**Hand-over after the customer visit: printing robot for construction training centres**

The buyer is a group of construction training centres. They want a tracked concrete-printing robot that drives onto a slab, stands still and lays mortar walls. Trainees will also service it, so they must be able to remove and replace each motor, gear unit and wear part separately. We expect to sell 20 a year.

What it must do:
- Lay beads on the slab up to 3 m from the machine's centre, and 2.5 m high at that distance, in the sector ahead of it.
- Lay a bead about 30 mm wide and 12 mm high at 250 mm/s, within 5 mm of the drawing.
- Carry 80 kg on top of the empty print head.
- Hold their drilling and spraying tools at any angle. These have ISO 9409-1-125-6-M10 plates.
- Drive itself over level slabs at 1 km/h.

What it must fit:
- The centres' gates: under 3 m wide, ready to drive.
- Their yard crane: under 4,000 kg.
- Site supply: 400 V three-phase, 63 A socket, no more than 35 kW.
- The site's mortar pump, whose hose ends in a DN35 cam coupling.

Surroundings and safety:
- It works in halls and yards, among mortar dust and splashes.
- Openings over moving parts follow EN ISO 13857.
- There must be an emergency stop at every control position.

Price: they will pay up to €250,000. That has to cover our margin, so watch the number of expensive units.

Our side: we build construction machines, mostly welded steel with some machining. There is no money for dies or permanent moulds at this volume, and two fitters will assemble every machine.

# The design

**1. Reaching over a wall from a machine that fits the gate**

A gantry covering 3 m to each side would be about 6 m wide, so it would have to be dismantled at every 3 m gate. An upright mast with a horizontal arm packs smaller but cannot tilt a drill. I choose a six-axis arm.

A complete bought arm would save design work, but trainees could not service it piece by piece. We build the arm around separate bought motors and reducers.

The print head puts the nozzle 0.74 m ahead of the wrist centre and 0.90 m below it. The shoulder is 1.80 m above the floor and 0.35 m ahead of the slewing axis. For the top of a 2.5 m wall at 3 m, the wrist must be 1.91 m out from the shoulder and 1.60 m up, which is 2.49 m away. Links of 1,350 and 1,406 mm (1,400 along, 125 up) give 2.76 m.

The link arm stops 5° above horizontal. Even there it passes about 170 mm over the leg posts, which end at 1,560 mm.

**2. Standing still on a slab**

Printing from the rubber tracks would let the nozzle sway, so hydraulic legs lift the tracks 52 mm clear.

- **Three legs or four.** Four legs on the same 1,280 mm circle would put the tipping edge 905 mm from the centre; three put it at 640 mm. Three always share the load on an uneven slab, and they save a post, a cylinder and two hoses. Price decides for three.
- **Tipping forward.** By estimate, the machine below the arm gives 2,480 kg × 0.64 m = 1,590 kg m. The outstretched arm and payload ask 8.1 kN m / 9.81 = 830 kg m at the shoulder, and less about this edge, which lies 0.29 m further out.
- **Cylinders.** An 80 mm bore at 180 bar pushes 90 kN. The loaded machine weighs 3,680 kg × 9.81 = 36 kN, so one leg could carry it all.
- **Outriggers.** Each has two 150 × 160 × 8 tubes in S355. With the whole weight on one leg and the beams acting singly, 18 kN × 0.76 m / 211 cm³ gives about 65 MPa.
- **Play.** Acetal strips guide the top of the inner leg. On their own they would let the foot swing over 1 mm, so four laminate pads in the post's mouth are screwed up to the leg.

**3. Driving and lifting from one pump**

Electric drives for two tracks and three legs would need five more motors, gear units and brakes. One 11 kW pump and a lever valve bank serve all five. At 105°/s on a 200 mm pitch radius, the tracks run at 1.3 km/h. Belts 280 mm wide, with wheel centres 1,785 mm apart, press on the slab with about 36 kPa.

**4. Holding the weight at the shoulder**

Weight and payload ask an estimated 8.1 kN m of A2 at full reach, with the 80 kg at the tool flange. A larger motor and reducer would carry that, but a gas-over-oil balancer costs less drive power. Its rod side pulls 1,571 mm² × 15 MPa = 23.6 kN on a 247 mm lever, or 5.8 kN m.

| Axis | Need | Rated |
|---|---|---|
| A1 | acceleration only; about 3,300 kg m² | 4.9 kN m, so 1.5 rad/s² |
| A2 | about 3.3 kN m in the worst pose, after the balancer (estimate); the payload out at the nozzle adds 80 kg × 9.81 × 0.59 m = 0.5 kN m | 6.5 kN m |
| A3 | forearm level, all the load out at the nozzle: 120 kg × 9.81 × 2.14 m = 2.5 kN m, plus about 1 kN m for forearm and wrist (estimate) | 4.4 kN m |
| A4, A5 | with the nozzle upright, 120 kg × 9.81 × 0.74 m = 0.87 kN m, plus the hand | 1.1 kN m each |
| A6 | hose pull and acceleration; with the nozzle upright, the weight lies in its axis's plane | 0.6 kN m |

Each joint has a servomotor with a brake and a cycloidal reducer, whose own main bearings carry the next link. For A2, 30 N m × 265 less losses gives the 6.5 kN m. The suppliers must confirm the bearings' tilting loads.

The link arm is a ductile-iron box with 15 mm walls. The full 8.1 kN m stresses it below 20 MPa, even across its upper cable port.

**5. Keeping the forearm light**

Three 9.5 kg motors at the wrist would add 28.5 × 9.81 × 1.4 = 0.39 kN m to A3, which has little to spare. They sit behind the elbow instead and drive three nested shafts. The outer two shafts have belts, and those motors slide to tension them. The inner shaft has a jaw coupling. Needle bearings between the shafts keep them below their critical speed, estimated at 5,800 rpm against 5,200 rpm in use.

The forearm housing, extension and hand are A356 aluminium. The wrist body is ductile iron, as twelve M10 screws and the gears' seats share a barrel 96 mm wide.

At the elbow the shafts leave room for only 15 carrier screws. They hold by friction: 15 × 55 kN × 0.15 × 0.119 m = 14.7 kN m, against a 9.3 kN m peak. Hard washers spread their load on the aluminium.

**6. Metering mortar at the nozzle**

The bead needs 30 mm × 12 mm × 250 mm/s = 90 cm³/s, or 5.4 l/min. Feeding the nozzle straight from the site pump would tie bead width to pump pulses and hose length. A hopper of about 16 l with a 55 mm auger separates the two, and a level sensor starts and stops the pump. The auger moves about 85 cm³ a turn, or 12.7 l/min at 150 rpm without slip; I expect about 7 l/min.

The hopper, auger, mortar coupling and nozzle are 304 stainless. The lid's slots are 20 mm wide and 120 mm above the stirrer.

**7. Cables, hoses and stops**

Arm cables part at a power plug and a data plug on the base, then rise through a tube of 100 mm bore inside the hollow A1 reducer. A hairpin in the column pays out cable for A2. Leg hoses run inside the upper outrigger beams. A mode key frees either the arm or the pump. Stop buttons are on the cabinet, at the valve levers and on the pendant.

**Making 20 a year**

- **Chassis, pedestal, outriggers:** laser-cut plate and sawn hollow section, welded. This needs jigs but no dies.
- **Arm seats:** four plasma-cut pads, faced, tapped and reamed together after welding, so distortion does not reach the arm.
- **Seven arm castings and the idlers:** sand-cast, then machined. Dies are ruled out, and welded arm boxes would need the same machining after stress relief. The castings need machining stock, draft and clamping lugs.
- **Shafts, pins, bushes:** turned or sawn; running seats are ground.
- **Tank and cabinet:** cut and folded sheet.
- **Hopper:** rolled shell with a spun cone.
- **Wrist covers, resolver box, harness saddle:** nylon powder printing, with no mould.
- **Bought:** motors, reducers, bevel gears, balancer, cylinders, travel drives, belts, rollers, hydraulics, electrical units.

**Assembly and service**

1. Weld the chassis, machine the pads, paint.
2. Fit the running gear, then the tracks.
3. Build each leg in its post; bolt on the outriggers with 16 M12 screws each.
4. Fit the pump, tank and cabinet.
5. Join base, A1 reducer and column; add the link arm and balancer.
6. Build the wrist and forearm, set the gears with shims, tension the belts; join the forearm to the link arm.
7. Lower the arm onto two locating pins; fit eight M24 bolts and two plugs.
8. Screw on the tool adapter and the head's extension, then the hopper with four M8 screws. Fill with oil, adjust the leg pads, master the axes, test the stops.

For service, motors unbolt singly, post caps lift off to reach the cylinder hoses, three screws free the nozzle, and four the outlet tube. Each brake comes off with its motor, so for A2 to A6 a crane must first hold the arm and head in slings. Before A2's motor comes off, the balancer's gas must also be let off, or it could pull the link arm up.

**Check against the brief**

- Slab reach 3 m: met, 3.4 m with the nozzle upright.
- Wall 2.5 m high at 3 m: met, the nozzle reaches about 2.88 m high there.
- Bead rate: to be tested; slip is an estimate.
- Within 5 mm: to be tested.
- 80 kg payload: with the nozzle upright, rated torques suffice by estimate; load test to come. A3, A4 and A5 have the least margin.
- Tools at any angle: six axes and the ISO flange provide it; each tool's cable path is to be tested.
- 1 km/h: met, 1.3 km/h.
- Width: met, 2.61 m over the feet.
- Mass: 3,600 kg estimated; to be weighed. Lifting is missed so far: the chassis has no lifting eyes, so the sling positions are still to be settled. Four eyes must be welded on, placed and sized from the worked-out centre of mass, and load-tested.
- Supply: met. Servomotors total 23.75 kW and the pump 11 kW, never together. The drives' 40 A breaker holds their lasting draw to 27.7 kVA, under 35 kW and 63 A.
- DN35 coupling: met, the hopper has the male half with a 35 mm bore.
- Dust and splashes: gaskets and filtered vents fitted; to be tested.
- EN ISO 13857: met. The lid's slots are 120 mm from the stirrer. With the hose off, the mortar coupling's bore leads to it about 130 mm in, where 120 mm is required. The nozzle's 25 mm bore also leads to the auger 120 mm in; a nozzle 70 mm shorter would reach 2.95 m high at the wall, but leave only 50 mm. The bridge alone would leave the turning coupling open, so a steel tube encloses it, held down by the gearbox. The tube's 7 mm pin holes are 12 mm from the coupling, where 5 mm would do. The oil cooler's fan turns less than 10 mm behind its guard, where gaps of 11 mm would let a finger in; they are 4 mm at most. Whether the oil stays cool enough behind so fine a guard is to be tested. The moving arm still needs the fence or scanner on the guard socket.
- Emergency stops: met, three.
- Separate replacement: met for motors and reducers, though most reducers come out only after the arm is parted at that joint. Met for the outlet tube round the auger: four M6 screws hold it under the hopper, with a rubber gasket between, as a welded one would be changed with the whole hopper. Missed for some wear parts: two of the four needle bearings in each drive tube are bonded in and shut in the others, so all four are, so far, changed with the tube. Their retaining compound is one that lets go with heat, so that they can be pulled from the warmed tube; this must be tried on a spare tube.
- €250,000: not costed. Three legs, one pump, sand patterns and welded plate serve it. Suppliers' prices, our hours and the margin must be added up before release.
- Two fitters: not shown; the hours and crane lifts of each step are still to be worked out.

Weak spots still open:
- Raised feet clear the ground by only 32 mm, so the machine needs level ground, and a crane or flat ramp for loading. We must ask the buyer whether any sill or step on its way is higher.
- Leg guidance shrinks from 604 mm between guide centres at the normal printing height to 189 mm at full stroke. The foot's sway there has to be calculated before anyone prints with the legs so far out.
- The tipping margin is smaller over the two rear edges, because tank and cabinet sit rearward. It needs its own sum before release, from the centre of mass and with the arm braking hard. The controller keeps A1 within 60° of straight ahead, where at most half the arm's reach points across either edge, so it can't work behind the machine. A safeguard for when the controller fails is missed so far: buffered stops must hold A1 there. They and what carries them have to be worked out for about 5.5 kJ, which is 3,300 kg m² at 105°/s, and for the motor's push.
- The column's crest and the hand may hold shrinkage voids; the first castings must be checked there.

Not yet in the model that follows:
- Holding up its release: A1's stops and lifting eyes.

design.py (build123d, millimetres) builds the pieces and their assembly, and ends with product, the parts list, where each made piece names the folder of its shop programs. Part 1 of 6:

FILE: design.py
"""Tracked concrete printing robot: a six-axis arm with a hopper extruder, on a crawler with three hydraulic legs."""
import functools
import math
from bisect import bisect
from collections import namedtuple
from itertools import accumulate

from build123d import *


# ---- Stock plate
T2, T3, T5, T6, T8, T10, T13, T16, T19, T25, T32 = 1.9, 3.04, 4.76, 6.35, 7.94, 9.53, 12.7, 15.88, 19.05, 25.4, 31.75
GASKET, GASKET_GAP = 2, 1.6  # rubber sheet, free and squeezed by a fifth
SQUEEZE = (GASKET_GAP - GASKET) / 2

# ---- Tracks; x runs rearward
GAUGE = 1400
TRACK_W, TRACK_T, TRACK_PITCH, TRACK_LINKS = 280, 35, 52.5, 92
WHEEL_R, WHEEL_Z, SPROCKET_X, SPROCKET_TEETH = 187.5, 275, 1200, 24
IDLER_X = SPROCKET_X - (TRACK_LINKS - SPROCKET_TEETH) * TRACK_PITCH / 2
LUG_IN, LUG_OUT, LUG_H = 22, 42, 25  # guide lugs inside the belt
FRAME_X0, FRAME_X1, FRAME_Z0, FRAME_Z1, FRAME_W = -635, 970, 148, 358, 180
FRAME_IN = FRAME_W / 2 - T6
ROLLER_R, ROLLER_XS = 80, [-281 + 232 * k for k in range(6)]
ROLLER_Z = WHEEL_Z - WHEEL_R + ROLLER_R
CARRIER_R, CARRIER_X, CARRIER_W = 47.5, 322, 120
CARRIER_Z = WHEEL_Z + WHEEL_R - CARRIER_R
HATCH_AT, HATCH_D, HATCH_PCD = (83, 256), 126, 108
YOKE_X0, YOKE_X1, YOKE_H, YOKE_IN, YOKE_T = -620, -385, 60, 64, 19
YOKE_PLAY, FRAME_TOP_X0 = 1, -345  # the idler can fall back 70 to take the track off
IDLER_HUB, AXLE_D, BULKHEAD_X, TENSIONER_PCD = 90, 35, 10, 70
DRIVE_Y, DRIVE_PCD, SPROCKET_PCD, HUB_D = 50, 224, 242, 215
SCRAPER_AT, SCRAPER_Y = (1385, 448), 548
SCRAPER_L = (GAUGE + TRACK_W + T16) / 2 - SCRAPER_Y

# ---- Chassis and pedestal
DECK_Z, DECK_X0, DECK_X1, BEAM, REAR_BEAM_X = 300, -505, 565, 120, 910
DECK_W = GAUGE - FRAME_W
DRUM_D, DRUM_Z0, BASE_Z, PAD_T = 900, DECK_Z + T16, 1125, 29
DRUM_Z1 = BASE_Z - PAD_T - T19
MOUNT_U, MOUNT_W, EAR_W, RIB_V = 483, 290, 370, 130
WEB_U = math.sqrt((DRUM_D / 2) ** 2 - (RIB_V - T13) ** 2)
EARS = [(606, 806), (900, 1099)]
FLANGE_BOLTS = [(v, z0 + 25 + 50 * k) for v in (-162, 162) for z0, _ in EARS for k in range(4)]
HOSE_Z, HOSE_HOLE, DRUM_PORT_Z, DRUM_PORTS = 1030, 50, 590, (-40, -31, -22)

# ---- Legs, 120 degrees apart
LEG_R, LEG_ANGLES = 1280, {"rear": 0, "right": 120, "left": 240}
POST, POST_WALL, POST_Z0, POST_TOP, CAP, CAP_H = 180, 5, 124, 1560, 195, 50
OUTRIGGER_W, OUTRIGGER_H, OUTRIGGER_ZS = 150, 160, (695, 1005)
LEG, LEG_TOP, FOOT_D, FOOT_PLATE = 150, 880, 390, 200
PIN_D, PIN_Z, BUSH_D, BUSH_PROUD, EYE_W = 35, 1420, 50, 12, 40
RAM_CLOSED, RAM_STROKE, RAM_OUT = 760, 500, 85
LOW_PIN_Z = PIN_Z - RAM_CLOSED - RAM_OUT
STRIP_Z, STRIP_L, STRIP_W, STRIP_SCREWS = 770, 200, 110, [(0, -60), (0, 60)]
SHIM, STRIP_WEAR = T2, 1.5  # the shim is chosen to leave 0.15 a side in the post as delivered; the screws' heads lie so deep
GUIDE_Z, GUIDE_L, GUIDE_PLAY, GUIDE_SCREWS = POST_Z0 + 42, 80, 0.05, [(-35, 0), (35, 0)]  # pads in the post's mouth, set by screws
CAP_WALL, LEG_PIN_L = 7, 137
RAM_PORT_X, RAM_PORT_Y, RAM_PORT_Z = 75, 46, 60  # both hoses end beside the cylinder's head, under the post's cap
ANCHOR_Z, ANCHOR_L = 800, 300
THROTTLE_Z, THROTTLE_SCREWS = 1315, [(-30, 0), (30, 0)]

# ---- Hydraulics and cabinet
TANK_X0, TANK_X1, TANK_Y0, TANK_Y1, TANK_Z0, TANK_Z1 = 465, 1150, -763, -320, 654, 1160
TANK_FOOT_XS, STAND, STAND_Y, STAND_XS = (505, 1110), 70, -520, (505, REAR_BEAM_X)
STAND_Z, RAIL_H = TANK_Z0 - T13 - T10, 40
SADDLE_SCREWS = [(0, -60), (0, 60)]
LID_AT, LID_L, LID_W = (803, -521), 480, 262
LID_SCREWS = [(x, y) for x in (-222, -74, 74, 222) for y in (-115, 115)]
FILLER_AT, OIL_SWITCH_AT, RETURN_AT, RETURN_SCREWS = (-80, 30), (180, -72), (150, 30), [(0, -52), (0, 52)]
GAUGE_X, GAUGE_ZS, DRAIN_AT, SUCTION_AT = 500, (932, 1108), (-590, 705), (1060, 705)
COOLER_X, COOLER_Z, COOLER_L, COOLER_H, COOLER_SPAN, COOLER_RAIL = 888, 940, 362, 336, 440, 30
COOLER_SCREWS = [(x, z) for x in (-COOLER_SPAN / 2, COOLER_SPAN / 2) for z in (-110, 110)]
VALVE_X, VALVE_Z, VALVE_Y, VALVE_PITCH, VALVE_ARM_YS = 1245, 1215, -590, 49, (-738, -348)
VALVE_SCREWS, RELIEF_Y, RELIEF_SCREWS = [(0, -158), (0, 158)], -375, [(-20, -39), (20, 39)]
STOP_BOX_Y, STOP_BOX_H, STOP_BOX_SCREWS = -385, 50, [(-44, 0), (44, 0)]
CABINET_X0, CABINET_X1, CABINET_Y0, CABINET_Y1, CABINET_Z0, CABINET_Z1 = 560, 1280, 130, 730, 700, 1420
CABINET_LEG_YS, CABINET_SEAT_XS = (170, 520), (640, 1180)
PUMP_AT, PUMP_SCREWS = (780, 345), [(x, y) for x in (-89, 89) for y in (-108, 108)]  # IEC 132M feet

# ---- Arm; its forward direction is -x, heights count from the base face
A2_OUT, A2_UP, LINK, FOREARM, OFFSET, FLANGE = 350, 675, 1350, 1400, 125, 215
POSE = {"A1": 2.5, "A2": -133.5, "A3": 136.5, "A4": 0, "A5": 40.5, "A6": 0}
LIMITS = {"A1": (-60, 60), "A2": (-140, -5), "A3": (-120, 155), "A4": (-350, 350), "A5": (-125, 125), "A6": (-350, 350)}
BASE_W, BASE_CORNER, BASE_FLANGE_Z, BASE_PORT_Z, BASE_SEAT = 750, 132, 60, 150, 270
PILOT_H, NOTCH_W, NOTCH_H = 4, 3.2, 2  # the rims that centre the reducers' carriers, and their index notches
BASE_TOP = BASE_SEAT + PILOT_H
BASE_BOLTS = [(sx * a, sy * b) for sx in (-1, 1) for sy in (-1, 1) for a, b in ((310, 245), (245, 310))]
PAD_R, PAD_L, PAD_W, SPOT_FACE = 392, 176, 88, 4.5
LOCATOR_D, LOCATOR_SHANK, LOCATOR_ANGLES = 20, 12, (-45, 135)  # DIN 6321
CENTRE_D, CENTRE_BORE, CENTRE_TOP, CENTRE_FLANGE, CENTRE_SEAL = 110, 100, 438, 144, (130, 12)  # the tube through the A1 reducer
OIL_PLUG_ANGLE, TUB_DRAIN = 100, (290, 20)
LOOP_X, LOOP_Y, LOOP_L, LOOP_H, LOOP_Z = 200, 313, 228, 120, 190
LOOP_FOOT_X, LOOP_FOOT_Y, LOOP_SCREWS = 175, 325, [(-17, -22), (-17, 22)]
A1_MOTOR_R, A1_MOTOR_ANGLE, A1_MOTOR_Z = 172, 4, 510
PINION_SCREW, PINION_SEAT = 12, 118  # the screw that draws the A1 pinion onto its motor's shaft, and its head's seat from the motor's face
COLUMN_Z, RING_R, RING_NOTCH, DECK_UNDER, DECK_TOP, TUB_TOP = 303, 238, 20, 405, 425, 635
A2_Y, A3_Y, A2_BOSS = 58, 150, 330  # carrier faces
STOP_R, STOP_ANGLE, STOP_Y, STOP_T, BUFFER_D, BUFFER_H, OVERRUN = 224, -18, 135, 30, 30, 15, 2  # A2 meets its buffers so many degrees past its limits
LINK_WALL, STEP_FACE = 15, 284
LINK_MID, LOWER_PORT, UPPER_PORT, PORT_D = 256, 300, 1120, 64  # cable ports in the rear and the front edge
BALANCER_AT, BALANCER_Y, LUG_R, LUG_ANGLE = (480, 525), 292, 255, -98
LUG_FACE, SLEEVE_SEAT = BALANCER_Y - EYE_W / 2 - 0.5, 12
RDC_AT, RDC_L, RDC_W, RDC_H, RDC_LIFT = (398, 45), 152, 160, 88, 42
HOUSING_FRONT, HOUSING_REAR, EXTENSION_FRONT, PLATE_T = -880, 149, -1060, 15
FRONT_WALL, EXTENSION_WEB, ELBOW_WEB, LANTERN_L = 30, 21, 18, 76
DOWEL_ANGLES, DOWEL_HEAD, DOWEL_PROUD, DOWEL_LAND, DOWEL_POSITION = (-30, -150), 11.9, 13, 2.5, 0.1  # the elbow's diamond dowels, and their holes' true position to the pilot
BELT_SPAN, BELT_ANGLE, PULLEY_TEETH, PULLEY_XS, PULLEY_W, PULLEY_HUB = 120, 14, 40, (106, 130), 18, 12
SLIDE_IN, SLIDE_OUT, PLATE_NUT = 3, 1.5, (13, 18, 8)  # the A4 and A5 motors slide so far to fit and tension their belts
TUBE_BEARING_X, TUBE_BOSS_X = 84, 103
BARREL_R, BARREL_W, CHEEK_IN, CHEEK_OUT, DISC_R = 80, 96, 52, 92, 115
CROSS_X, HAND_BELT_Y, HAND_PULLEY_TEETH, JOCKEY_D, JOCKEY_OFF, JOCKEY_THROW = 112.5, 95, 24, 32, 20, 2.5
GEAR_SHAFT, SHIM_T, SHOULDER_AT, FIXED_AT, FLOATING_AT = 15, 1, 32, 35, 78  # the A6 train's shafts; their bearings, from the apex of their gears
SEAT_FIT, JOURNAL_FIT, SLIP_FIT = 0.018, 0.006, 0.01  # bearing seats are so much smaller than their rings (N7), journals so much larger (k5), and seats that slide so much larger (H7)
CLIP_EYE, EARTH_LUG = 16, 22  # from the face to a clamped cable, and from a stud to its wire
CLAMP_HOLE = 9  # holes for clamping the castings to the machine table

# ---- Print head; heights count from the extension's level part
KNEE, KNEE_ANGLE, KNEE_TO_AXIS, ARM_TUBE = 545, 45, 353, 70
TOOL_D, TOOL_T, TOOL_PCD = 216, 17, 186
HOPPER_D, RIM_D, RIM_Z, CONE_Z0, CONE_Z1, OUTLET_Z, OUTLET_D = 310, 350, 58, -277, -83, -398, 68
HOPPER_MOUNT_X, HOPPER_BOLTS = 215, [(y, z) for y in (-52, 52) for z in (-26, 26)]
BRIDGE_L, BRIDGE_W, BRIDGE_H = 142, 160, 115
LID_Z = RIM_Z + T6 + T3
FEED_ANGLE, FEED_Z, FEED_D, FEED_BORE, FEED_L, SENSOR_ANGLE, SENSOR_Z, SENSOR_BOSS = 70, 5, 42, 35, 80, 35, -15, 32
BRIDGE_Z = LID_Z + BRIDGE_H
AUGER_D, FLIGHT_D, FLIGHT_PITCH, NOZZLE_BORE, NOZZLE_L, GEARBOX_H = 20, 55, 45, 25, 108, 135  # the nozzle's length keeps a hand 120 from the auger (EN ISO 13857)

# ---- Bought drives, by their catalogue sizes
Motor = namedtuple("Motor", "flats length pcd screw pilot shaft reach")
BIG_MOTOR = Motor(190, 280, 222, 12, 150, 38, 70)
ELBOW_MOTOR = Motor(160, 380, 186, 10, 130, 32, 58)
WRIST_MOTOR = Motor(110, 225, 130, 8, 95, 22, 57)
AUGER_MOTOR = Motor(80, 150, 95, 5, 70, 19, 35)
# The carrier's face lies at z = 0; flange: its two faces; bolts: circle, count and size
Reducer = namedtuple("Reducer", "carrier case rim length flange case_bolts carrier_bolts bore")
A1_GEAR = Reducer(340, 400, 476, 98, (13, 33), (440, 18, 12), (280, 12, 16), 120)
A2_GEAR = Reducer(304, 340, 400, 118, (20, 44), (370, 24, 16), (280, 24, 12), 60)
A3_GEAR = Reducer(262, 294, 336, 120, (20, 42), (315, 18, 10), (238, 24, 12), 52)
A4_GEAR = Reducer(150, 166, 212, 90, (15, 35), (190, 16, 8), (132, 12, 8), 56)
A5_GEAR = Reducer(136, 160, 200, 60, (44, 58), (181, 8, 8), (102, 12, 10), 26)
A6_GEAR = Reducer(146, 160, 196, 66, (24, 40), (179, 12, 8), (125, 6, 10), 26)  # flange after ISO 9409-1-125-6-M10
TOOL_DOWEL = [(A6_GEAR.carrier_bolts[0] / 2, 0)]
# Mitre gears of module 2: the toe, heel and back of each from its apex, its hub's radius and its bore
Mitre = namedtuple("Mitre", "toe heel back hub bore")
A5_PINION, A5_WHEEL, A6_MITRE = Mitre(23, 30, 46.5, 21, 30), Mitre(23, 30, 43, 18, GEAR_SHAFT), Mitre(14, 20, FIXED_AT - SHIM_T, 12.5, GEAR_SHAFT)
Plug = namedtuple("Plug", "thread pitch r axis tail")
M23, M40 = Plug(23, 1, 13, 20, 72), Plug(40, 1.5, 20, 26, 90)

# ---- Keys after DIN 6885 A, sunk less deep in the tubes; circlips after DIN 471 and 472, and snap rings without lugs on the tubes
Key = namedtuple("Key", "b length sunk")
GEAR_KEY, HUB_KEY, TUBE_KEY = Key(5, 16, 3), Key(5, 12, 3), Key(4, 16, 1.25)
Ring = namedtuple("Ring", "seat t groove slot back lug")
CLIP_15, SNAP_30, SNAP_45 = Ring(15, 1, 14.3, 1.1, 2.2, 3.6), Ring(30, 1.5, 29, 1.6, 2.3, 0), Ring(45, 1.5, 43.8, 1.6, 2.3, 0)
CLIP_32, CLIP_35, CLIP_47, CLIP_68 = Ring(32, 1.2, 33.7, 1.3, 3.2, 5.4), Ring(35, 1.5, 37, 1.6, 3.4, 5.4), Ring(47, 1.75, 49.5, 1.85, 4.4, 6.4), Ring(68, 2.5, 71, 2.65, 6.1, 7.8)

# ---- ISO metric screws
PITCH = {3: 0.5, 4: 0.7, 5: 0.8, 6: 1, 8: 1.25, 10: 1.5, 12: 1.75, 16: 2, 20: 2.5, 24: 3}
CLEAR = {3: 3.4, 4: 4.5, 5: 5.5, 6: 6.6, 8: 9, 10: 11, 12: 13.5, 16: 17.5, 20: 22, 24: 26}
HEAD = {3: (5.5, 2.5), 4: (7, 3), 5: (8.5, 4), 6: (10, 5), 8: (13, 6), 10: (16, 8), 12: (18, 10), 16: (24, 14), 20: (30, 17)}
WASHER = {6: (6.4, 12, 1.6), 10: (10.5, 20, 2), 12: (13, 24, 2.5)}

CUT, KEEP = Mode.SUBTRACT, Mode.INTERSECT
UP = (Align.CENTER, Align.CENTER, Align.MIN)
X, Y, Z = Vector(1, 0, 0), Vector(0, 1, 0), Vector(0, 0, 1)


# ======================================================================== Features
def sin(a):
    return math.sin(math.radians(a))


def cos(a):
    return math.cos(math.radians(a))


def tan(a):
    return math.tan(math.radians(a))


def ring(pcd, count, start=0, at=(0, 0)):
    return [(at[0] + pcd / 2 * cos(start + 360 * k / count), at[1] + pcd / 2 * sin(start + 360 * k / count)) for k in range(count)]


def shifted(spots, dx, dy):
    return [(x + dx, y + dy) for x, y in spots]


def facing(way, x=0, y=0, z=0):
    """The plane through (x, y, z) that looks along "+X", "-Y" and so on."""
    normal = {"X": X, "Y": Y, "Z": Z}[way[1]] * (1 if way[0] == "+" else -1)
    return Plane((x, y, z), x_dir=Y if way[1] == "X" else X, z_dir=normal)


def block(x0, x1, y0, y1, z0, z1, mode=Mode.ADD):
    with Locations(((x0 + x1) / 2, (y0 + y1) / 2, (z0 + z1) / 2)):
        Box(abs(x1 - x0), abs(y1 - y0), abs(z1 - z0), mode=mode)


def disc(d, z0, z1, on=Plane.XY, spots=((0, 0),), mode=Mode.ADD):
    with Locations(*[on.location * Pos(x, y, min(z0, z1)) for x, y in spots]):
        Cylinder(d / 2, abs(z1 - z0), align=UP, mode=mode)


def rounded_outline(points):
    """A face through (x, y) corners; a third number rounds that corner."""
    corners, turns = [Vector(*p[:2]) for p in points], []
    for k, corner in enumerate(corners):
        back, on = (corners[k - 1] - corner).normalized(), (corners[(k + 1) % len(corners)] - corner).normalized()
        radius, half = points[k][2] if len(points[k]) > 2 else 0, back.get_angle(on) / 2
        if radius and half < 89.99:
            reach = radius / tan(half)
            turns.append((corner + back * reach, corner + (back + on).normalized() * (radius / sin(half) - radius), corner + on * reach))
        else:
            turns.append((corner,))
    edges = []
    for turn, after in zip(turns, turns[1:] + turns[:1]):
        if len(turn) > 1:
            edges.append(Edge.make_three_point_arc(*turn))
        if (after[0] - turn[-1]).length > 1e-6:
            edges.append(Edge.make_line(turn[-1], after[0]))
    return Face(Wire(edges))


def oblong(length, width, r=0, at=(0, 0)):
    return [(at[0] + sx * length / 2, at[1] + sy * width / 2, r) for sx, sy in ((-1, -1), (1, -1), (1, 1), (-1, 1))]


def octagon(flats, diagonal, r=0):
    """A square with its corners cut back to the diagonal size."""
    a, b = flats / 2, diagonal / math.sqrt(2) - flats / 2
    return [(x, y, r) for x, y in ((a, -b), (a, b), (b, a), (-b, a), (-a, b), (-a, -b), (-b, -a), (b, -a))]


def slab(points, z0, z1, on=Plane.XY, mode=Mode.ADD):
    extrude(on.offset(z0) * rounded_outline(points), z1 - z0, dir=on.z_dir, mode=mode)


def lathe(profile, on=Plane.XY, mode=Mode.ADD):
    """Revolves a section of (radius, z) corners about the plane's normal."""
    revolve(on.location * (Plane.XZ * rounded_outline(profile)), Axis(on.origin, on.z_dir), mode=mode)


def folded(path, t, r):
    """The section of a sheet that lies to the left of the path, bent with inside radius r."""
    points = [Vector(*p) for p in path]
    ways = [(b - a).normalized() for a, b in zip(points, points[1:])]
    near, far = [], []
    for k, p in enumerate(points):
        a, b = ways[max(k - 1, 0)], ways[min(k, len(ways) - 1)]
        q, turn = p + Z.cross(a + b) * (t / (1 + a.dot(b))), a.cross(b).Z
        radii = (0, 0) if abs(turn) < 1e-6 else (r + t, r) if turn > 0 else (r, r + t)
        near.append((p.X, p.Y, radii[0]))
        far.append((q.X, q.Y, radii[1]))
    return near + far[::-1]


def box_tube(w, h, wall, length):
    """Hollow section along x, w wide and h high, with corners of twice its wall."""
    slab(oblong(w, h, 2 * wall), 0, length, Plane.YZ)
    slab(oblong(w - 2 * wall, h - 2 * wall, wall), 0, length, Plane.YZ, CUT)


DRILLED, SUNK = [], []  # the holes, and the slots and grooves, of the piece that is being built


def piece(make):
    """Builds a piece once, and keeps the lists of its holes, slots and grooves with it."""
    @functools.cache
    @functools.wraps(make)
    def built(*sizes):
        holes, cuts = len(DRILLED), len(SUNK)
        part = make(*sizes)
        part.drilled, part.sunk = DRILLED[holes:], SUNK[cuts:]
        del DRILLED[holes:], SUNK[cuts:]
        return part
    return built


def bore(on, spots, section, **hole):
    tool = Solid.revolve(Plane.XZ * rounded_outline(section), 360, Axis.Z)
    places = [on.location * Pos(x, y, 0) for x, y in spots]
    add([tool.moved(place) for place in places], mode=CUT)
    DRILLED.extend({"at": tuple(place.position), "along": tuple(-on.z_dir), **hole} for place in places)


def drilled(on, spots, d, depth, flat=False, point=False, sink=0, ream=False):
    """Plain holes from the plane inward: through that depth, flat-bottomed, or ending in the drill's point; sink is a countersink's diameter."""
    mouth = [(sink / 2, 0), (d / 2, (d - sink) / 2)] if sink else [(d / 2, 0)]
    bore(on, spots, [(0, 0), *mouth, (d / 2, -depth), (0, -depth - 0.3 * d * point)], d=d, depth=depth, flat=flat, through=not (flat or point), sink=sink, ream=ream)


def tapped(on, spots, m, depth, through=False, pitch=None):
    """Threads from the plane inward; a blind one has its core hole and the drill's point beyond it."""
    pitch = pitch or PITCH[m]
    core = round(m - pitch, 1) if m <= 14 else m - pitch
    deep = depth + 2 * pitch
    end = [(0, -depth)] if through else [(core / 2, -depth), (core / 2, -deep), (0, -deep - 0.3 * core)]
    bore(on, spots, [(0, 0), (m / 2, 0), (m / 2, -depth), *end], d=core, depth=depth if through else deep, tap=m, thread=depth, pitch=pitch, through=through)


def stud(on, m, length, pitch=None):
    """A male thread that runs from the plane inward."""
    disc(m, -length, 0, on)
    DRILLED.append({"at": tuple(on.origin), "along": tuple(-on.z_dir), "tap": m, "thread": length, "pitch": pitch or PITCH[m], "male": True})


def groove(on, mouth, floor, z0, z1, flank=0):
    """Round the plane's normal, from the diameter mouth to the diameter floor; its sides lean out by flank."""
    over = mouth / 2 + math.copysign(0.5, mouth - floor)
    lean = flank * (over - floor / 2) / (mouth / 2 - floor / 2)
    lathe([(floor / 2, z0), (over, z0 - lean), (over, z1 + lean), (floor / 2, z1)], on, CUT)
    SUNK.append({"on": on, "mouth": mouth, "floor": floor, "span": (z0, z1), "flank": flank})


def ring_groove(on, r, z, way):
    """For a retaining ring that bears on a face at z, and lies that way from it."""
    groove(on, r.seat, r.groove, *sorted((z, z + way * r.slot)))


def slot(on, length, width, depth):
    """Round-ended, along the plane's x, and from the plane inward."""
    slab(oblong(length, width, width / 2), -depth, 1, on, CUT)
    SUNK.append({"on": on, "slot": (length, width, width / 2, depth)})


def key_floor(d, key, z):
    """The floor of a keyseat on the +x side of a shaft; its own x runs along the shaft."""
    return Plane((d / 2 - key.sunk, 0, z), x_dir=Z, z_dir=X).location


def keyseat(on, d, key, z):
    slot(Plane(on.location * key_floor(d, key, z)).offset(key.sunk), key.length, key.b, key.sunk)


def keyed_bore(d, key, z0, z1):
    """A sliding fit on a shaft of that size, with its keyway."""
    disc(d + 0.025, z0, z1, mode=CUT)
    block(0, d / 2 + key.b - key.sunk + 0.2, -key.b / 2 - 0.01, key.b / 2 + 0.01, z0, z1, CUT)


def index_notch(on, r, turn=0):
    """Across the outer edge of a pilot's rim. It lines up with the groove in the reducer's case where the axis is mastered."""
    slot(Plane(on.location * Rot(0, 0, turn) * Pos(-r, 0)), 12, NOTCH_W, NOTCH_H)


# ======================================================================== Sculpted bodies
def section(x, y0, y1, z0, z1, n, mid, slope):
    """The outline across X at x: y0 to y1 wide at height mid, z0 to z1 high. n: 2 an ellipse, 6 nearly square, (above, below)."""
    y, half, edges = (y0 + y1) / 2, (y1 - y0) / 2, []
    for high, power in zip((z1 - mid, z0 - mid), n):
        lean = min(slope * abs(high), 0.6 * half)
        turns = [k * math.pi / 400 for k in range(401)]
        rise = [abs(math.sin(t)) ** (2 / power) if 0 < k < 400 else 0 for k, t in enumerate(turns)]
        fine = [Vector(x, y + (half - lean * r) * math.copysign(abs(math.cos(t)) ** (2 / power), math.cos(t)), mid + high * r) for t, r in zip(turns, rise)]
        run = [0, *accumulate((b - a).length for a, b in zip(fine, fine[1:]))]
        spots = [(bisect(run, s := run[-1] * k / 12) - 1, s) for k in range(1, 12)]
        points = [fine[0], *(fine[i] + (fine[i + 1] - fine[i]) * ((s - run[i]) / (run[i + 1] - run[i])) for i, s in spots), fine[-1]]
        ways = [Vector(0, -lean, way * high).normalized() * (run[-1] / 12) for way in (1, -1)]
        edges.append(Edge.make_spline(points, ways, parameters=list(range(13)), scale=False))
    return Wire(edges)


def crowned(x, y0, y1, z0, z1, n, mid, slope):
    """A box section whose broad faces rise by n to a flat ridge, with drafted sides and rounded corners."""
    y, half, corners = (y0 + y1) / 2, (y1 - y0) / 2, []
    for way, top, crown in ((1, z1, n[0]), (-1, z0, n[1])):
        edge, ridge = half - slope * abs(top - mid), 0.3 * half
        corners += [(y + way * half, mid), (y + way * edge, top - way * crown, 12), (y + way * ridge, top, 60), (y - way * ridge, top, 60), (y - way * edge, top - way * crown, 12)]
    return Plane.YZ.offset(x) * rounded_outline(corners).outer_wire()


def even(rows, count):
    """Rows at even steps, on curves that pass through the given ones and never overshoot them."""
    flat = [(*r[:5], *(r[5] if isinstance(r[5], tuple) else (r[5], r[5])), r[6]) for r in rows]
    steps = [math.hypot(b[0] - a[0], max(abs(v - u) for u, v in zip(a[1:5], b[1:5]))) for a, b in zip(flat, flat[1:])]
    rates = [[(v - u) / h for u, v in zip(a, b)] for a, b, h in zip(flat, flat[1:], steps)]
    slopes = [rates[0], *([2 * p * q / (p + q) if p * q > 0 else 0 for p, q in zip(a, b)] for a, b in zip(rates, rates[1:])), rates[-1]]
    out = []
    for i in range(count):
        s, k = i * sum(steps) / (count - 1), 0
        while k < len(steps) - 1 and s > steps[k]:
            s, k = s - steps[k], k + 1
        t, h = s / steps[k], steps[k]
        r = [(1 + 2 * t) * (1 - t) ** 2 * a + t * (1 - t) ** 2 * h * p + t * t * (3 - 2 * t) * b + t * t * (t - 1) * h * q for a, b, p, q in zip(flat[k], flat[k + 1], slopes[k], slopes[k + 1])]
        out.append((*r[:5], (r[5], r[6]), r[7]))
    return out


def body(rows, wall=0, at=Plane.XY, shape=section, count=14, draft=1.5):
    """A smooth solid along X through rows (x, y0, y1, z0, z1, n, mid); with a wall, the room inside it."""
    def slope(k, i):
        a, b = rows[max(k - 1, 0)], rows[min(k + 1, len(rows) - 1)]
        return (b[i] - a[i]) / (b[0] - a[0])
    inner = [(r[0], *(r[i] + wall * math.hypot(1, slope(k, i)) * (1 if i % 2 else -1) for i in range(1, 5)), *r[5:]) for k, r in enumerate(rows)]
    return Solid.make_loft([at * shape(*r, tan(draft)) for r in even(inner, count)])


# ======================================================================== Standard parts
@piece
def make_cap_screw(m, length):  # ISO 4762
    head, key = HEAD[m]
    with BuildPart() as screw:
        lathe([(0, -length), (m / 2 - 0.3, -length), (m / 2, 0.3 - length), (m / 2, 0), (head / 2, 0), (head / 2, 0.9 * m), (head / 2 - 0.1 * m, m), (0, m)])
        slab(ring(key / cos(30), 6), 0.45 * m, m, mode=CUT)
    return screw.part


@piece
def make_hex_bolt(m, length):  # ISO 4017
    flats, high = {12: (18, 7.5), 16: (24, 10), 24: (36, 15)}[m]
    with BuildPart() as bolt:
        slab(ring(flats / cos(30), 6), 0, high)
        lathe([(0, 0), (0.6 * flats, 0), (0.6 * flats, high - 0.1 * flats * tan(30)), (flats / 2 - 0.01, high), (0, high)], mode=KEEP)
        disc(m, -length, 0)
    return bolt.part


@piece
def make_sunk_screw(m, length):  # ISO 10642
    with BuildPart() as screw:
        lathe([(0, -length), (m / 2, -length), (m / 2, -0.62 * m), (1.12 * m, 0), (0, 0)])
        slab(ring(0.62 * m / cos(30), 6), -0.4 * m, 0, mode=CUT)
    return screw.part


@piece
def make_set_screw(m, length):  # ISO 4026
    with BuildPart() as screw:
        lathe([(0, -length), (m / 3, -length), (m / 2, m / 6 - length), (m / 2, 0), (0, 0)])
        slab(ring(m / 2 / cos(30), 6), -m / 2, 0, mode=CUT)
    return screw.part


@piece
def make_bearing_ring(d, outside, width, outer):
    """One ring of a sealed ball bearing; the outer one carries the seals and the balls, which run in the inner one's groove."""
    split, shield, middle = d / 2 + (outside - d) / 6, outside / 2 - (outside - d) / 8, width / 2
    track = [(split, middle + 2), (split - 0.8, middle + 1), (split - 0.8, middle - 1), (split, middle - 2)]
    with BuildPart() as race:
        if outer:
            lathe([(split + 0.05, 0.4), (shield, 0.4), (shield, 0), (outside / 2 - 0.3, 0), (outside / 2, 0.3), (outside / 2, width - 0.3), (outside / 2 - 0.3, width), (shield, width), (shield, width - 0.4),
                   (split + 0.05, width - 0.4), *shifted(track, 0.05, 0)])
        else:
            lathe([(d / 2, 0), (split, 0), *track[::-1], (split, width), (d / 2, width)])
    return race.part


@piece
def make_sleeve(d, outside, length):
    edge = min(0.5, (outside - d) / 8, length / 3)
    with BuildPart() as sleeve:
        disc(outside, 0, length)
        disc(d, 0, length, mode=CUT)
        chamfer(sleeve.edges().filter_by(GeomType.CIRCLE), edge)
    return sleeve.part


@piece
def make_washer(d, outside, t):
    with BuildPart() as washer:
        disc(outside, 0, t)
        disc(d, 0, t, mode=CUT)
    return washer.part


INSERTS = {3: (4, 5.7), 4: (5.6, 8.1)}  # hole and length


@piece
def make_insert(m):
    hole, length = INSERTS[m]
    with BuildPart() as insert:
        disc(hole + 0.06, -length, 0)
        tapped(Plane.XY, [(0, 0)], m, length, through=True)
    return insert.part


@piece
def make_spring_pin(d, length):  # ISO 8752
    r, half = d / 2 + 0.02, length / 2
    with BuildPart() as pin:
        lathe([(0.6 * r, -half), (r - 0.4, -half), (r, 1 - half), (r, half - 1), (r - 0.4, half), (0.6 * r, half)])
    return pin.part


@piece
def make_key(key):
    with BuildPart() as part:
        slab(oblong(key.length, key.b, key.b / 2), 0, key.b)
    return part.part


@piece
def make_retaining_ring(r):
    """Sprung into its groove, with its gap toward -y."""
    floor, way = r.groove / 2, math.copysign(1, r.seat - r.groove)
    gap = 0.1 * r.seat
    with BuildPart() as clip:
        lathe([(floor, 0), (floor + way * r.back, 0), (floor + way * r.back, r.t), (floor, r.t)])
        if r.lug:
            for side in (-1, 1):
                middle, turn = floor + way * (r.lug / 2 + 0.05), math.degrees((gap + r.lug / 2 + 0.2) / (floor + way * r.lug / 2))
                eye = [(side * middle * sin(turn), -middle * cos(turn))]
                disc(r.lug - 0.3, 0, r.t, spots=eye)
                disc(0.45 * r.lug, 0, r.t, spots=eye, mode=CUT)
        block(-gap, gap, -r.seat, 0, 0, r.t, CUT)
    return clip.part


@piece
def make_o_ring(d, cord):
    with BuildPart() as seal:
        Torus((d + cord) / 2, cord / 2)
    return seal.part


@piece
def make_lip_seal(d, outside, high):
    r, rim = d / 2, outside / 2 + 0.15
    with BuildPart() as seal:
        lathe([(rim - 2.5, 0), (rim - 0.6, 0), (rim, 1), (rim, high), (r + 1, high), (r - 0.1, high - 1), (r + 1.5, high - 3.5), (r - 0.3, 3), (r + 1.5, 1), (r + 3.5, 2), (r + 3.5, high - 3), (rim - 2.5, high - 3)])
    return seal.part


@piece
def make_oil_plug():  # DIN 906
    with BuildPart() as plug:
        stud(Plane.XY, 16, 10, 1.5)
        slab(ring(8 / cos(30), 6), -5, 0, mode=CUT)
    return plug.part


@piece
def make_buffer():
    with BuildPart() as buffer:
        lathe([(0, 0), (BUFFER_D / 2, 0), (BUFFER_D / 2, BUFFER_H, 3), (0, BUFFER_H)])
        stud(Plane.XY, 8, 13)
    return buffer.part


@piece
def make_locating_pin(diamond):  # DIN 6321 B and C
    r, shank = LOCATOR_D / 2 - 0.015, LOCATOR_SHANK / 2 + 0.01
    with BuildPart() as pin:
        lathe([(0, -12), (shank - 0.5, -12), (shank, -11), (shank, 0), (r, 0), (r, 16), (r - 1.6, 22), (0, 22)])
        if diamond:
            for side in (-1, 1):
                slab([(side * 1.5, r), (side * 7, 0), (side * 1.5, -r), (side * 12, -r), (side * 12, r)], 0, 22, mode=CUT)
    return pin.part


@piece
def make_cable_clamp():
    with BuildPart() as clamp:
        stud(Plane.XY, 10, 6, 1)
        slab(ring(14 / cos(30), 6), 0, 5)
        slab(oblong(26, 2 * CLIP_EYE - 10, 4, (0, CLIP_EYE)), -8, 8, Plane.YZ)
        slab(oblong(17, 11, 5, (0, CLIP_EYE)), -8, 8, Plane.YZ, CUT)
    return clamp.part


@piece
def make_earth_stud():
    """A weld stud with its ring terminal between two nuts."""
    with BuildPart() as earth:
        disc(14, 0, 1.5)
        disc(6, 0, 16)
        slab(ring(11.5, 6), 1.5, 13)
        block(0, EARTH_LUG, -3.5, 3.5, 6, 8.5)
    return earth.part


@piece
def make_sealing_cap(d, high):
    with BuildPart() as cap:
        lathe([(0, 0), (d / 2, 0, 0.5), (d / 2, high - 1), (d / 2 - 0.5, high), (d / 2 - 2, high), (d / 2 - 2, 2), (0, 2)])
    return cap.part


@piece
def hollow_section(w, h, wall, length):
    with BuildPart() as tube:
        box_tube(w, h, wall, length)
        drilled(facing("-Z", length / 2, 0, -h / 2), [(0, 0)], 6, wall)  # vent for welding
    return tube.part


@piece
def flat_plate(length, width, t, r=0):
    with BuildPart() as flat:
        slab(oblong(length, width, r), 0, t)
    return flat.part


# ======================================================================== Tracks
@piece
def frame_wall(hand):
    """Side wall with its top flange; hand is 1 or -1, the way in which the flange points."""
    with BuildPart() as side:
        slab(folded([(FRAME_Z0, 0), (FRAME_Z1, 0), (FRAME_Z1, 48)], T6, 10), FRAME_X0, FRAME_X1, Plane.YZ)
        slab([(FRAME_X0, FRAME_Z0), (FRAME_X0 + 60, FRAME_Z0), (FRAME_X0, FRAME_Z0 + 55)], 0, T6, mode=CUT)
        disc(CLEAR[12], 0, T6, spots=[(x, ROLLER_Z) for x in ROLLER_XS], mode=CUT)
        disc(88, 0, T6, spots=[HATCH_AT], mode=CUT)
        if hand < 0:
            mirror(about=Plane.XY, mode=Mode.REPLACE)
        tapped(Plane.XY.offset(max(hand, 0) * T6), ring(HATCH_PCD, 2, at=HATCH_AT), 5, T6, through=True)
    return side.part


@piece
def make_hatch():
    with BuildPart() as hatch:
        disc(HATCH_D, 0, T5)
        drilled(Plane.XY.offset(T5), ring(HATCH_PCD, 2), CLEAR[5], T5, sink=11.2)
    return hatch.part


@piece
def make_drive_plate():
    root = FRAME_X1 + T19
    with BuildPart() as plate:
        slab([(root, 150), (SPROCKET_X, WHEEL_Z - 145), (SPROCKET_X, WHEEL_Z + 145), (root, 368)], 0, T19)
        disc(290, 0, T19, spots=[(SPROCKET_X, WHEEL_Z)])
        disc(191, 0, T19, spots=[(SPROCKET_X, WHEEL_Z)], mode=CUT)
        drilled(Plane.XY.offset(T19), ring(DRIVE_PCD, 8, 22.5, (SPROCKET_X, WHEEL_Z)), CLEAR[12], T19)
    return plate.part


@piece
def make_bulkhead():
    with BuildPart() as plate:
        slab([(-42, 228), (42, 228), (42, 256), (FRAME_IN, 256), (FRAME_IN, 338), (-FRAME_IN, 338), (-FRAME_IN, 256), (-42, 256)], 0, T13)
        disc(34, 0, T13, spots=[(0, WHEEL_Z)], mode=CUT)
        disc(CLEAR[10], 0, T13, spots=ring(TENSIONER_PCD, 2, at=(0, WHEEL_Z)), mode=CUT)
    return plate.part


@piece
def make_roller_bracket():
    with BuildPart() as plate:
        slab([(-25, FRAME_Z1), (25, FRAME_Z1), (25, 440, 8), (-25, 440, 8)], 0, T13)
        disc(CLEAR[12], 0, T13, spots=[(0, CARRIER_Z)], mode=CUT)
    return plate.part


@piece
def make_scraper_arm():
    x, z = SCRAPER_AT
    with BuildPart() as arm:
        slab([(FRAME_X1, DECK_Z - 90), (FRAME_X1 + 25, DECK_Z - 90), (FRAME_X1 + 125, 384, 30), (x + 12, z - 44, 5), (x + 12, z - T16), (FRAME_X1 + 75, z - T16, 30), (FRAME_X1, DECK_Z - 5)], 0, T16)
    return arm.part


@piece
def make_roller_axle(length, r):
    with BuildPart() as axle:
        a, b = length / 2, min(length / 2 - 3, 76)
        lathe([(0, -a), (r + 3, -a), (r + 3, -b), (r, -b), (r, b), (r + 3, b), (r + 3, a), (0, a)])
        for way in (1, -1):
            tapped(facing("+Z" if way > 0 else "-Z", z=way * a), [(0, 0)], 12, 24)
    return axle.part


@piece
def make_roller_shell(length, r, rim):
    b, waist = min(length / 2 - 3, 76) - 0.1, rim - LUG_H - 3
    with BuildPart() as shell:
        lathe([(r + 0.04, -b), (rim - 2, -b), (rim, 2 - b), (rim, -LUG_OUT - 4), (waist, -LUG_OUT - 2), (waist, LUG_OUT + 2), (rim, LUG_OUT + 4), (rim, b - 2), (rim - 2, b), (r + 0.04, b)])
    return shell.part


@functools.cache
def idler_blank(stock=0):
    half, rim = IDLER_HUB / 2 + stock, LUG_IN - 4 + stock
    outline = [(55, half, 0 if stock else 2), (58, 9, 8), (160, 9, 8), (163, rim), (WHEEL_R + stock, rim)]
    with BuildPart() as wheel:
        lathe([(31 - stock, -half), (31 - stock, half), *[p[:2] if k == 0 else p for k, p in enumerate(outline)], *[(p[0], -p[1], *(p[2:] if k else ())) for k, p in enumerate(outline)][::-1]])
    return wheel.part


IDLER_SEAT = (72 - SEAT_FIT) / 2


@piece
def make_idler():
    with BuildPart() as wheel:
        add(idler_blank())
        for way in (1, -1):  # seats for two 6207 bearings
            top = way * IDLER_HUB / 2
            lathe([(0, top), (IDLER_SEAT + 1, top), (IDLER_SEAT, top - way), (IDLER_SEAT, top - way * 17), (0, top - way * 17)], mode=CUT)
    return wheel.part


@piece
def round_pin(d, length, recess=0):
    with BuildPart() as pin:
        disc(d, -length / 2, length / 2)
        chamfer(pin.edges().filter_by(GeomType.CIRCLE), 1)
        if recess:
            for way in (1, -1):
                lathe([(0, way * length / 2), (recess / 2, way * length / 2), (recess / 2, way * (length / 2 - 14)), (0, way * (length / 2 - 14 - 0.3 * recess))], mode=CUT)
    return pin.part


@piece
def make_yoke_bar():
    with BuildPart() as bar:
        slab(oblong(YOKE_X1 - YOKE_X0, YOKE_H, at=((YOKE_X0 + YOKE_X1) / 2 - IDLER_X, 0)), -YOKE_T / 2, YOKE_T / 2)
        disc(AXLE_D, -YOKE_T / 2, YOKE_T / 2, mode=CUT)
        tapped(facing("+X", YOKE_X1 - IDLER_X), [(-18, 0), (18, 0)], 8, 20)
    return bar.part


@piece
def make_yoke_plate():
    with BuildPart() as plate:
        slab(oblong(2 * (YOKE_IN + YOKE_T), YOKE_H), 0, T16)
        drilled(Plane.XY.offset(T16), [(s * (YOKE_IN + YOKE_T / 2), z) for s in (-1, 1) for z in (-18, 18)], CLEAR[8], T16)
        drilled(Plane.XY.offset(T16), ring(TENSIONER_PCD, 2), CLEAR[10], T16)
    return plate.part


@piece
def make_tensioner():
    """Recoil spring round a grease cylinder, with its nipple behind the hatch."""
    length = BULKHEAD_X - YOKE_X1 - T16
    coils = [p for k in range(9) for p in ((28, 31 + 34 * k), (44, 31 + 34 * k, 7), (44, 51 + 34 * k, 7), (28, 51 + 34 * k))]
    with BuildPart() as unit:
        lathe([(0, 0), (46, 0), (46, 24), (28, 24), *coils, (28, length - 24), (46, length - 24), (46, length), (16, length), (16, length + 55), (5, length + 55), (5, length + 72), (0, length + 72)])
        tapped(facing("-Z"), ring(TENSIONER_PCD, 2), 10, 17)
        tapped(Plane.XY.offset(length), ring(TENSIONER_PCD, 2), 10, 18)
    return unit.part


@piece
def make_travel_motor():
    with BuildPart() as motor:
        lathe([(0, -165), (80, -165, 8), (95, -110), (95, -DRIVE_Y), (125, -DRIVE_Y), (125, -30), (75, -30), (75, 40), (85, 40), (85, 100), (0, 100)])
        tapped(facing("-Z", z=-DRIVE_Y), ring(DRIVE_PCD, 8, 22.5), 12, 20, through=True)
    return motor.part


@piece
def make_travel_hub():
    with BuildPart() as hub:
        lathe([(75.05, -29.8), (100, -29.8), (100, -28), (135, -28), (135, -T19 / 2), (HUB_D / 2, -T19 / 2), (HUB_D / 2, 120, 4), (0, 120), (0, 100.2), (85.05, 100.2), (85.05, 39.9), (75.05, 39.9)])
        tapped(Plane.XY.offset(-T19 / 2), ring(SPROCKET_PCD, 8), 12, 28 - T19 / 2, through=True)
    return hub.part


def toothed(count, root, tip, foot, top, r=0):
    """Corners of a wheel whose teeth are foot wide at the root and top wide at the tip."""
    tooth = [(math.sqrt(root ** 2 - foot ** 2 / 4), -foot / 2), (tip, -top / 2), (tip, top / 2), (math.sqrt(root ** 2 - foot ** 2 / 4), foot / 2)]
    return [(u * cos(a) - v * sin(a), u * sin(a) + v * cos(a), r) for k in range(count) for a in [360 * k / count] for u, v in tooth]


@piece
def make_sprocket():
    with BuildPart() as wheel:
        slab(toothed(SPROCKET_TEETH, WHEEL_R, WHEEL_R + 16, 24, 12, 3), -T19 / 2, T19 / 2)
        disc(HUB_D + 1, -T19 / 2, T19 / 2, mode=CUT)
        drilled(Plane.XY.offset(T19 / 2), ring(SPROCKET_PCD, 8), CLEAR[12], T19)
    return wheel.part


@piece
def make_track_belt():
    """Rubber track about the sprocket's axis: a grooved tread, two rows of guide lugs and a pocket for each tooth."""
    span, half = SPROCKET_X - IDLER_X, SPROCKET_TEETH // 2
    straight = round(span / TRACK_PITCH)

    def link(k):
        k %= TRACK_LINKS
        if k >= TRACK_LINKS / 2:
            return Pos(-span, 0) * Rot(0, 0, 180) * link(k - TRACK_LINKS / 2)
        return Rot(0, 0, k * 360 / SPROCKET_TEETH - 90) if k <= half else Pos((half - k) * span / straight, 0) * Rot(0, 0, 90)

    def loop(r, z0, z1, mode=Mode.ADD):
        with BuildSketch(Plane.XY.offset(z0)) as outline:
            with Locations((-span / 2, 0)):
                SlotCenterToCenter(span, 2 * r)
        extrude(outline.sketch, z1 - z0, mode=mode)

    lug = rounded_outline([(WHEEL_R + 2, -13), (WHEEL_R + 2, 13), (WHEEL_R - LUG_H, 7), (WHEEL_R - LUG_H, -7)])
    pocket = rounded_outline([(WHEEL_R - 3, -14), (WHEEL_R + 19, -9), (WHEEL_R + 19, 9), (WHEEL_R - 3, 14)])
    with BuildPart() as belt:
        loop(WHEEL_R + TRACK_T, 7, TRACK_W / 2)
        chamfer(belt.edges().group_by(Axis.Z)[-1], 5)
        mirror(about=Plane.XY)
        loop(WHEEL_R + TRACK_T - 9, -7, 7)
        loop(WHEEL_R, -TRACK_W / 2, TRACK_W / 2, CUT)
        add([Solid.extrude(link(k) * Pos(0, 0, -12) * pocket, Z * 24) for k in range(TRACK_LINKS)], mode=CUT)
        add([Solid.extrude(link(k + 0.5) * Pos(0, 0, z) * lug, Z * (LUG_OUT - LUG_IN)) for k in range(TRACK_LINKS) for z in (LUG_IN, -LUG_OUT)])
    return belt.part


# ======================================================================== Chassis and pedestal
@piece
def make_deck():
    with BuildPart() as deck:
        slab(oblong(DECK_X1 - DECK_X0, DECK_W, at=((DECK_X0 + DECK_X1) / 2, 0)), 0, T10)
        disc(420, 0, T10, mode=CUT)  # hand hole
    return deck.part


@piece
def make_pedestal_foot():
    with BuildPart() as foot:
        slab(ring(2 * (MOUNT_U + T19) / cos(15), 12, 15), 0, T16)
        disc(620, 0, T16, mode=CUT)
    return foot.part


@piece
def make_drum():
    with BuildPart() as drum:
        disc(DRUM_D, DRUM_Z0, DRUM_Z1)
        disc(DRUM_D - 2 * T13, DRUM_Z0, DRUM_Z1, mode=CUT)
        for angle, z in [(a, HOSE_Z) for a in LEG_ANGLES.values()] + [(a, DRUM_PORT_Z) for a in DRUM_PORTS]:  # hose ways
            drilled(Plane(Rot(0, 0, angle) * facing("+X", DRUM_D / 2, 0, z).location), [(0, 0)], HOSE_HOLE, T13 + 2)
    return drum.part


@piece
def make_pedestal_top():
    with BuildPart() as top:
        disc(DRUM_D + 20, 0, T19)
        disc(400, 0, T19, mode=CUT)
    return top.part


@piece
def make_base_pad():
    top = Plane.XY.offset(PAD_T)
    with BuildPart() as pad:  # the four are faced, tapped and reamed together on the welded chassis
        slab(oblong(PAD_W, PAD_L, 4, (PAD_R, 0)), 0, PAD_T)
        tapped(top, [((x + y) * cos(45), (y - x) * cos(45)) for x, y in BASE_BOLTS if x > 0 < y], 24, PAD_T, through=True)
        drilled(top, [(PAD_R, 0)], LOCATOR_SHANK, PAD_T, ream=True)
    return pad.part


@piece
def flange_plate(fixed):
    """The pedestal's plate, which is tapped, or the outrigger's, which is drilled."""
    (a, b), (c, d) = EARS
    edge = [(EAR_W / 2, a, 12), (EAR_W / 2, b, 12), (MOUNT_W / 2, b, 6), (MOUNT_W / 2, c, 6), (EAR_W / 2, c, 12), (EAR_W / 2, d, 12)]
    if fixed:
        edge = [(MOUNT_W / 2, DRUM_Z0, 0), (MOUNT_W / 2, a, 6), *edge]
    with BuildPart() as plate:
        slab(edge + [(-v, z, r) for v, z, r in edge[::-1]], 0, T19)
        disc(HOSE_HOLE, 0, T19, spots=[(0, HOSE_Z)], mode=CUT)
        if fixed:
            tapped(Plane.XY.offset(T19), FLANGE_BOLTS, 12, T19, through=True)
        else:
            drilled(Plane.XY.offset(T19), FLANGE_BOLTS, CLEAR[12], T19)
    return plate.part

# ======================================================================== Legs
@piece
def post_tube(rear):
    length = POST_TOP - T5 - POST_Z0
    with BuildPart() as post:  # x runs up; +z is the face toward the pedestal
        box_tube(POST, POST, POST_WALL, length)
        inner = Plane.XY.offset(POST / 2)
        drilled(inner, [(PIN_Z - POST_Z0, 0)], BUSH_D, POST_WALL)
        drilled(facing("-Z", z=-POST / 2), [(PIN_Z - POST_Z0, 0)], BUSH_D, POST_WALL)
        drilled(inner, [(HOSE_Z - POST_Z0, 0)], HOSE_HOLE, POST_WALL)
        for k in range(4):
            tapped(Plane(Rot(90 * k, 0, 0) * Pos(0, 0, POST / 2)), [(GUIDE_Z - POST_Z0, y) for y, _ in GUIDE_SCREWS], 8, POST_WALL, through=True)
        if rear:
            tapped(inner, [(THROTTLE_Z - POST_Z0, y) for y, _ in THROTTLE_SCREWS], 5, POST_WALL, through=True)
            drilled(inner, [(THROTTLE_Z - POST_Z0, 0)], 32, POST_WALL)
    return post.part


@piece
def make_cap_collar():
    with BuildPart() as collar:
        box_tube(CAP, CAP, CAP_WALL, CAP_H)
        for way in (1, -1):  # the cap comes off to reach the cylinder's hoses
            tapped(facing("+Z" if way > 0 else "-Z", CAP_H / 2, 0, way * CAP / 2), [(0, 0)], 8, CAP_WALL, through=True)
    return collar.part


@piece
def make_lead_anchor():
    """The mains lead's cable grip is shackled to its eye, between the tracks and behind the rear foot."""
    with BuildPart() as anchor:
        slab([(0, -45), (ANCHOR_L, -24, 20), (ANCHOR_L, 24, 20), (0, 45)], 0, T13)
        disc(20, 0, T13, spots=[(ANCHOR_L - 24, 0)], mode=CUT)
    return anchor.part


@piece
def make_post_bush():
    length = POST / 2 + BUSH_PROUD - EYE_W / 2 - 0.5
    with BuildPart() as bush:
        add(make_sleeve(PIN_D + 0.2, BUSH_D - 0.2, length))
        tapped(facing("-X", -BUSH_D / 2, 0, length - 6), [(0, 0)], 5, 8, through=True)
    return bush.part


@piece
def make_inner_leg():
    foot, wall = T8 + T25, 8
    with BuildPart() as leg:
        box_tube(LEG, LEG, wall, LEG_TOP - foot)
        for k in range(4):
            face = Plane(Rot(90 * k, 0, 0) * Pos(0, 0, LEG / 2))
            tapped(face, [(STRIP_Z + z - foot, 0) for _, z in STRIP_SCREWS], 5, wall, through=True)
            if k % 2 == 0:
                drilled(face, [(LOW_PIN_Z - foot, 0)], BUSH_D, wall)
    return leg.part


@piece
def make_leg_bush():
    length = (LEG - EYE_W - 1) / 2
    with BuildPart() as bush:
        add(make_sleeve(PIN_D + 0.2, BUSH_D - 0.2, length))
        ring_groove(Plane.XY, CLIP_35, (LEG_PIN_L - EYE_W) / 2 - 0.3, 1)
    return bush.part


@piece
def make_foot():
    with BuildPart() as foot:
        disc(FOOT_D, 0, T8)
    return foot.part


@piece
def make_wear_strip():
    with BuildPart() as strip:
        slab(oblong(STRIP_W, STRIP_L, 6), 0, T8)
        drilled(Plane.XY.offset(T8), STRIP_SCREWS, CLEAR[5], T8, sink=11.2 + 2 * STRIP_WEAR)
    return strip.part


@piece
def make_strip_shim():
    with BuildPart() as shim:
        slab(oblong(STRIP_W, STRIP_L, 6), 0, SHIM)
        disc(CLEAR[5], 0, SHIM, spots=STRIP_SCREWS, mode=CUT)
    return shim.part


@piece
def make_guide_pad():
    with BuildPart() as pad:  # the tips of two set screws seat in its countersinks
        slab(oblong(STRIP_W, GUIDE_L, 6), 0, T10)
        drilled(Plane.XY.offset(T10), GUIDE_SCREWS, 4, T10, sink=8)
    return pad.part


def ram_eye(x, way, d=70):
    disc(d, -EYE_W / 2, EYE_W / 2, facing("-Y", x))
    block(x, x + way * 41, -EYE_W / 2, EYE_W / 2, -0.4 * d, 0.4 * d)
    disc(PIN_D + 0.2, -EYE_W / 2, EYE_W / 2, facing("-Y", x), mode=CUT)


def ram_barrel(closed, stroke, outside, inside, rod):
    front = closed - 51
    lathe([(0, 39), (outside / 2, 39, 2), (outside / 2, front, 2), (rod / 2 + 0.05, front), (rod / 2 + 0.05, 139 + stroke), (inside / 2, 139 + stroke), (inside / 2, 75), (0, 75)], Plane.YZ)
    ram_eye(0, 1)


@piece
def make_leg_barrel():
    with BuildPart() as barrel:  # cylinder 80/45 x 500
        ram_barrel(RAM_CLOSED, RAM_STROKE, 95, 80, 45)
        block(0, 110, -32, 32, 42, 78)  # check valves
        for side in (-1, 1):  # swivel elbows G3/8
            disc(22, 30, RAM_PORT_Y + 11, facing("+Y" if side > 0 else "-Y", 25, 0, RAM_PORT_Z))
            disc(19, 25, RAM_PORT_X, Plane.YZ, [(side * RAM_PORT_Y, RAM_PORT_Z)])
        corner, gland = Plane(Rot(45, 0, 0)), 139 + RAM_STROKE  # a welded steel pipe runs to the rod's side in a corner of the leg
        disc(12, 95, gland, Plane(corner.location * Plane.YZ.location), [(0, 56)])
        for x in (100, gland):
            slab(oblong(20, 24, 3, (x, 0)), 42, 66, corner)
    return barrel.part


@piece
def make_ram_rod(closed, inside, rod):
    with BuildPart() as ram:
        lathe([(0, 75), (inside / 2 - 0.05, 75), (inside / 2 - 0.05, 139), (rod / 2, 139), (rod / 2, closed - 39), (0, closed - 39)], Plane.YZ)
        ram_eye(closed, -1)
    return ram.part


@piece
def make_throttle_valve():
    with BuildPart() as valve:
        slab(oblong(92, 62, 3), 0, 45)
        slab(ring(28, 6), 46, 56, facing("+X", z=24))
        slab(ring(28, 6), 46, 56, facing("-X", z=24))
        drilled(Plane.XY.offset(45), THROTTLE_SCREWS, 10, 10, flat=True)
        drilled(Plane.XY.offset(35), THROTTLE_SCREWS, CLEAR[5], 35)
    return valve.part


# ======================================================================== Tank, valves and pump
@piece
def make_stand_brace():
    with BuildPart() as brace:
        box_tube(30, 30, 3, 260)
        slab([(0, -15), (30, 15), (0, 15)], -20, 20, Plane.XZ, CUT)
        slab([(260, -15), (260, 15), (230, 15)], -20, 20, Plane.XZ, CUT)
    return brace.part


@piece
def saddle_plate(tap):
    with BuildPart() as saddle:
        slab(oblong(76, 156, 8), 0, T10)
        if tap:
            tapped(Plane.XY.offset(T10), SADDLE_SCREWS, 8, T10, through=True)
        else:
            disc(CLEAR[10], 0, T10, spots=SADDLE_SCREWS, mode=CUT)
    return saddle.part


@piece
def make_tank_foot():
    with BuildPart() as foot:
        slab(oblong(76, 490, 5, (0, -20)), 0, T13)
        tapped(Plane.XY.offset(T13), SADDLE_SCREWS, 10, T13, through=True)
    return foot.part


@piece
def make_tank_shell():
    top = TANK_Z1 - T5 - TANK_Z0
    with BuildPart() as shell:
        slab(folded([(TANK_X0, top), (TANK_X0, 0), (TANK_X1, 0), (TANK_X1, top)], T5, 6), -TANK_Y1 + T5, -TANK_Y0 - T5, Plane.XZ)
        disc(22, -T5, 0, facing("-X", TANK_X0, DRAIN_AT[0], DRAIN_AT[1] - TANK_Z0), mode=CUT)
    return shell.part


@piece
def tank_wall(near):
    with BuildPart() as side:
        slab([(TANK_X0, TANK_Z0, 6 + T5), (TANK_X1, TANK_Z0, 6 + T5), (TANK_X1, TANK_Z1 - T5), (TANK_X0, TANK_Z1 - T5)], 0, T5)
        if near:
            disc(CLEAR[10], 0, T5, spots=[(GAUGE_X, z) for z in GAUGE_ZS], mode=CUT)
        else:
            disc(30, 0, T5, spots=[SUCTION_AT], mode=CUT)
    return side.part


@piece
def port_boss(outside, t, m):
    with BuildPart() as boss:
        disc(outside, 0, t)
        tapped(Plane.XY.offset(t), [(0, 0)], m, t, through=True, pitch=1.5)
    return boss.part


def lid_frame(t):
    slab(oblong(LID_L, LID_W, 8), 0, t)
    slab(oblong(LID_L - 70, LID_W - 66, 20), 0, t, mode=CUT)


@piece
def make_tank_collar():
    with BuildPart() as collar:  # seal-welded under the top; its blind holes keep the lid's screws out of the tank
        lid_frame(T16)
        tapped(Plane.XY.offset(T16), LID_SCREWS, 6, 10)
    return collar.part


@piece
def make_tank_top():
    with BuildPart() as top:
        slab(oblong(TANK_X1 - TANK_X0, TANK_Y1 - TANK_Y0, 2, ((TANK_X0 + TANK_X1) / 2, (TANK_Y0 + TANK_Y1) / 2)), 0, T5)
        slab(oblong(LID_L - 70, LID_W - 66, 20, LID_AT), 0, T5, mode=CUT)
        disc(CLEAR[6], 0, T5, spots=shifted(LID_SCREWS, *LID_AT), mode=CUT)
    return top.part


@piece
def make_tank_gasket():
    with BuildPart() as gasket:
        lid_frame(GASKET)
        disc(CLEAR[6], 0, GASKET, spots=LID_SCREWS, mode=CUT)
    return gasket.part


@piece
def make_tank_lid():
    face = Plane.XY.offset(T16)
    with BuildPart() as lid:
        slab(oblong(LID_L, LID_W, 8), 0, T16)
        disc(72, 0, T16, spots=[RETURN_AT], mode=CUT)
        drilled(face, LID_SCREWS, CLEAR[6], T16, sink=13.44)
        tapped(face, shifted(RETURN_SCREWS, *RETURN_AT), 8, 10)
        tapped(face, [FILLER_AT], 27, T16, through=True, pitch=1.5)
        tapped(face, [OIL_SWITCH_AT], 20, T16, through=True, pitch=1.5)
    return lid.part


@piece
def make_filler():
    with BuildPart() as filler:
        lathe([(0, 0), (38, 0), (38, 5), (26, 8), (26, 22), (42, 22), (42, 42, 8), (0, 45)])
        disc(12, 22, 46, spots=ring(90, 8), mode=CUT)
        stud(Plane.XY, 27, 15, 1.5)
    return filler.part


@piece
def make_tank_plug():
    with BuildPart() as plug:
        disc(27, 0, 4)
        slab(ring(25, 6), 4, 18)
        stud(Plane.XY, 20, 15, 1.5)
        disc(10, -180, -15)  # the probe reaches below the lowest oil level in use
    return plug.part


SECOND_INLET = Rot(0, 0, 45) * facing("+X", z=36).location  # for the relief valve's hose
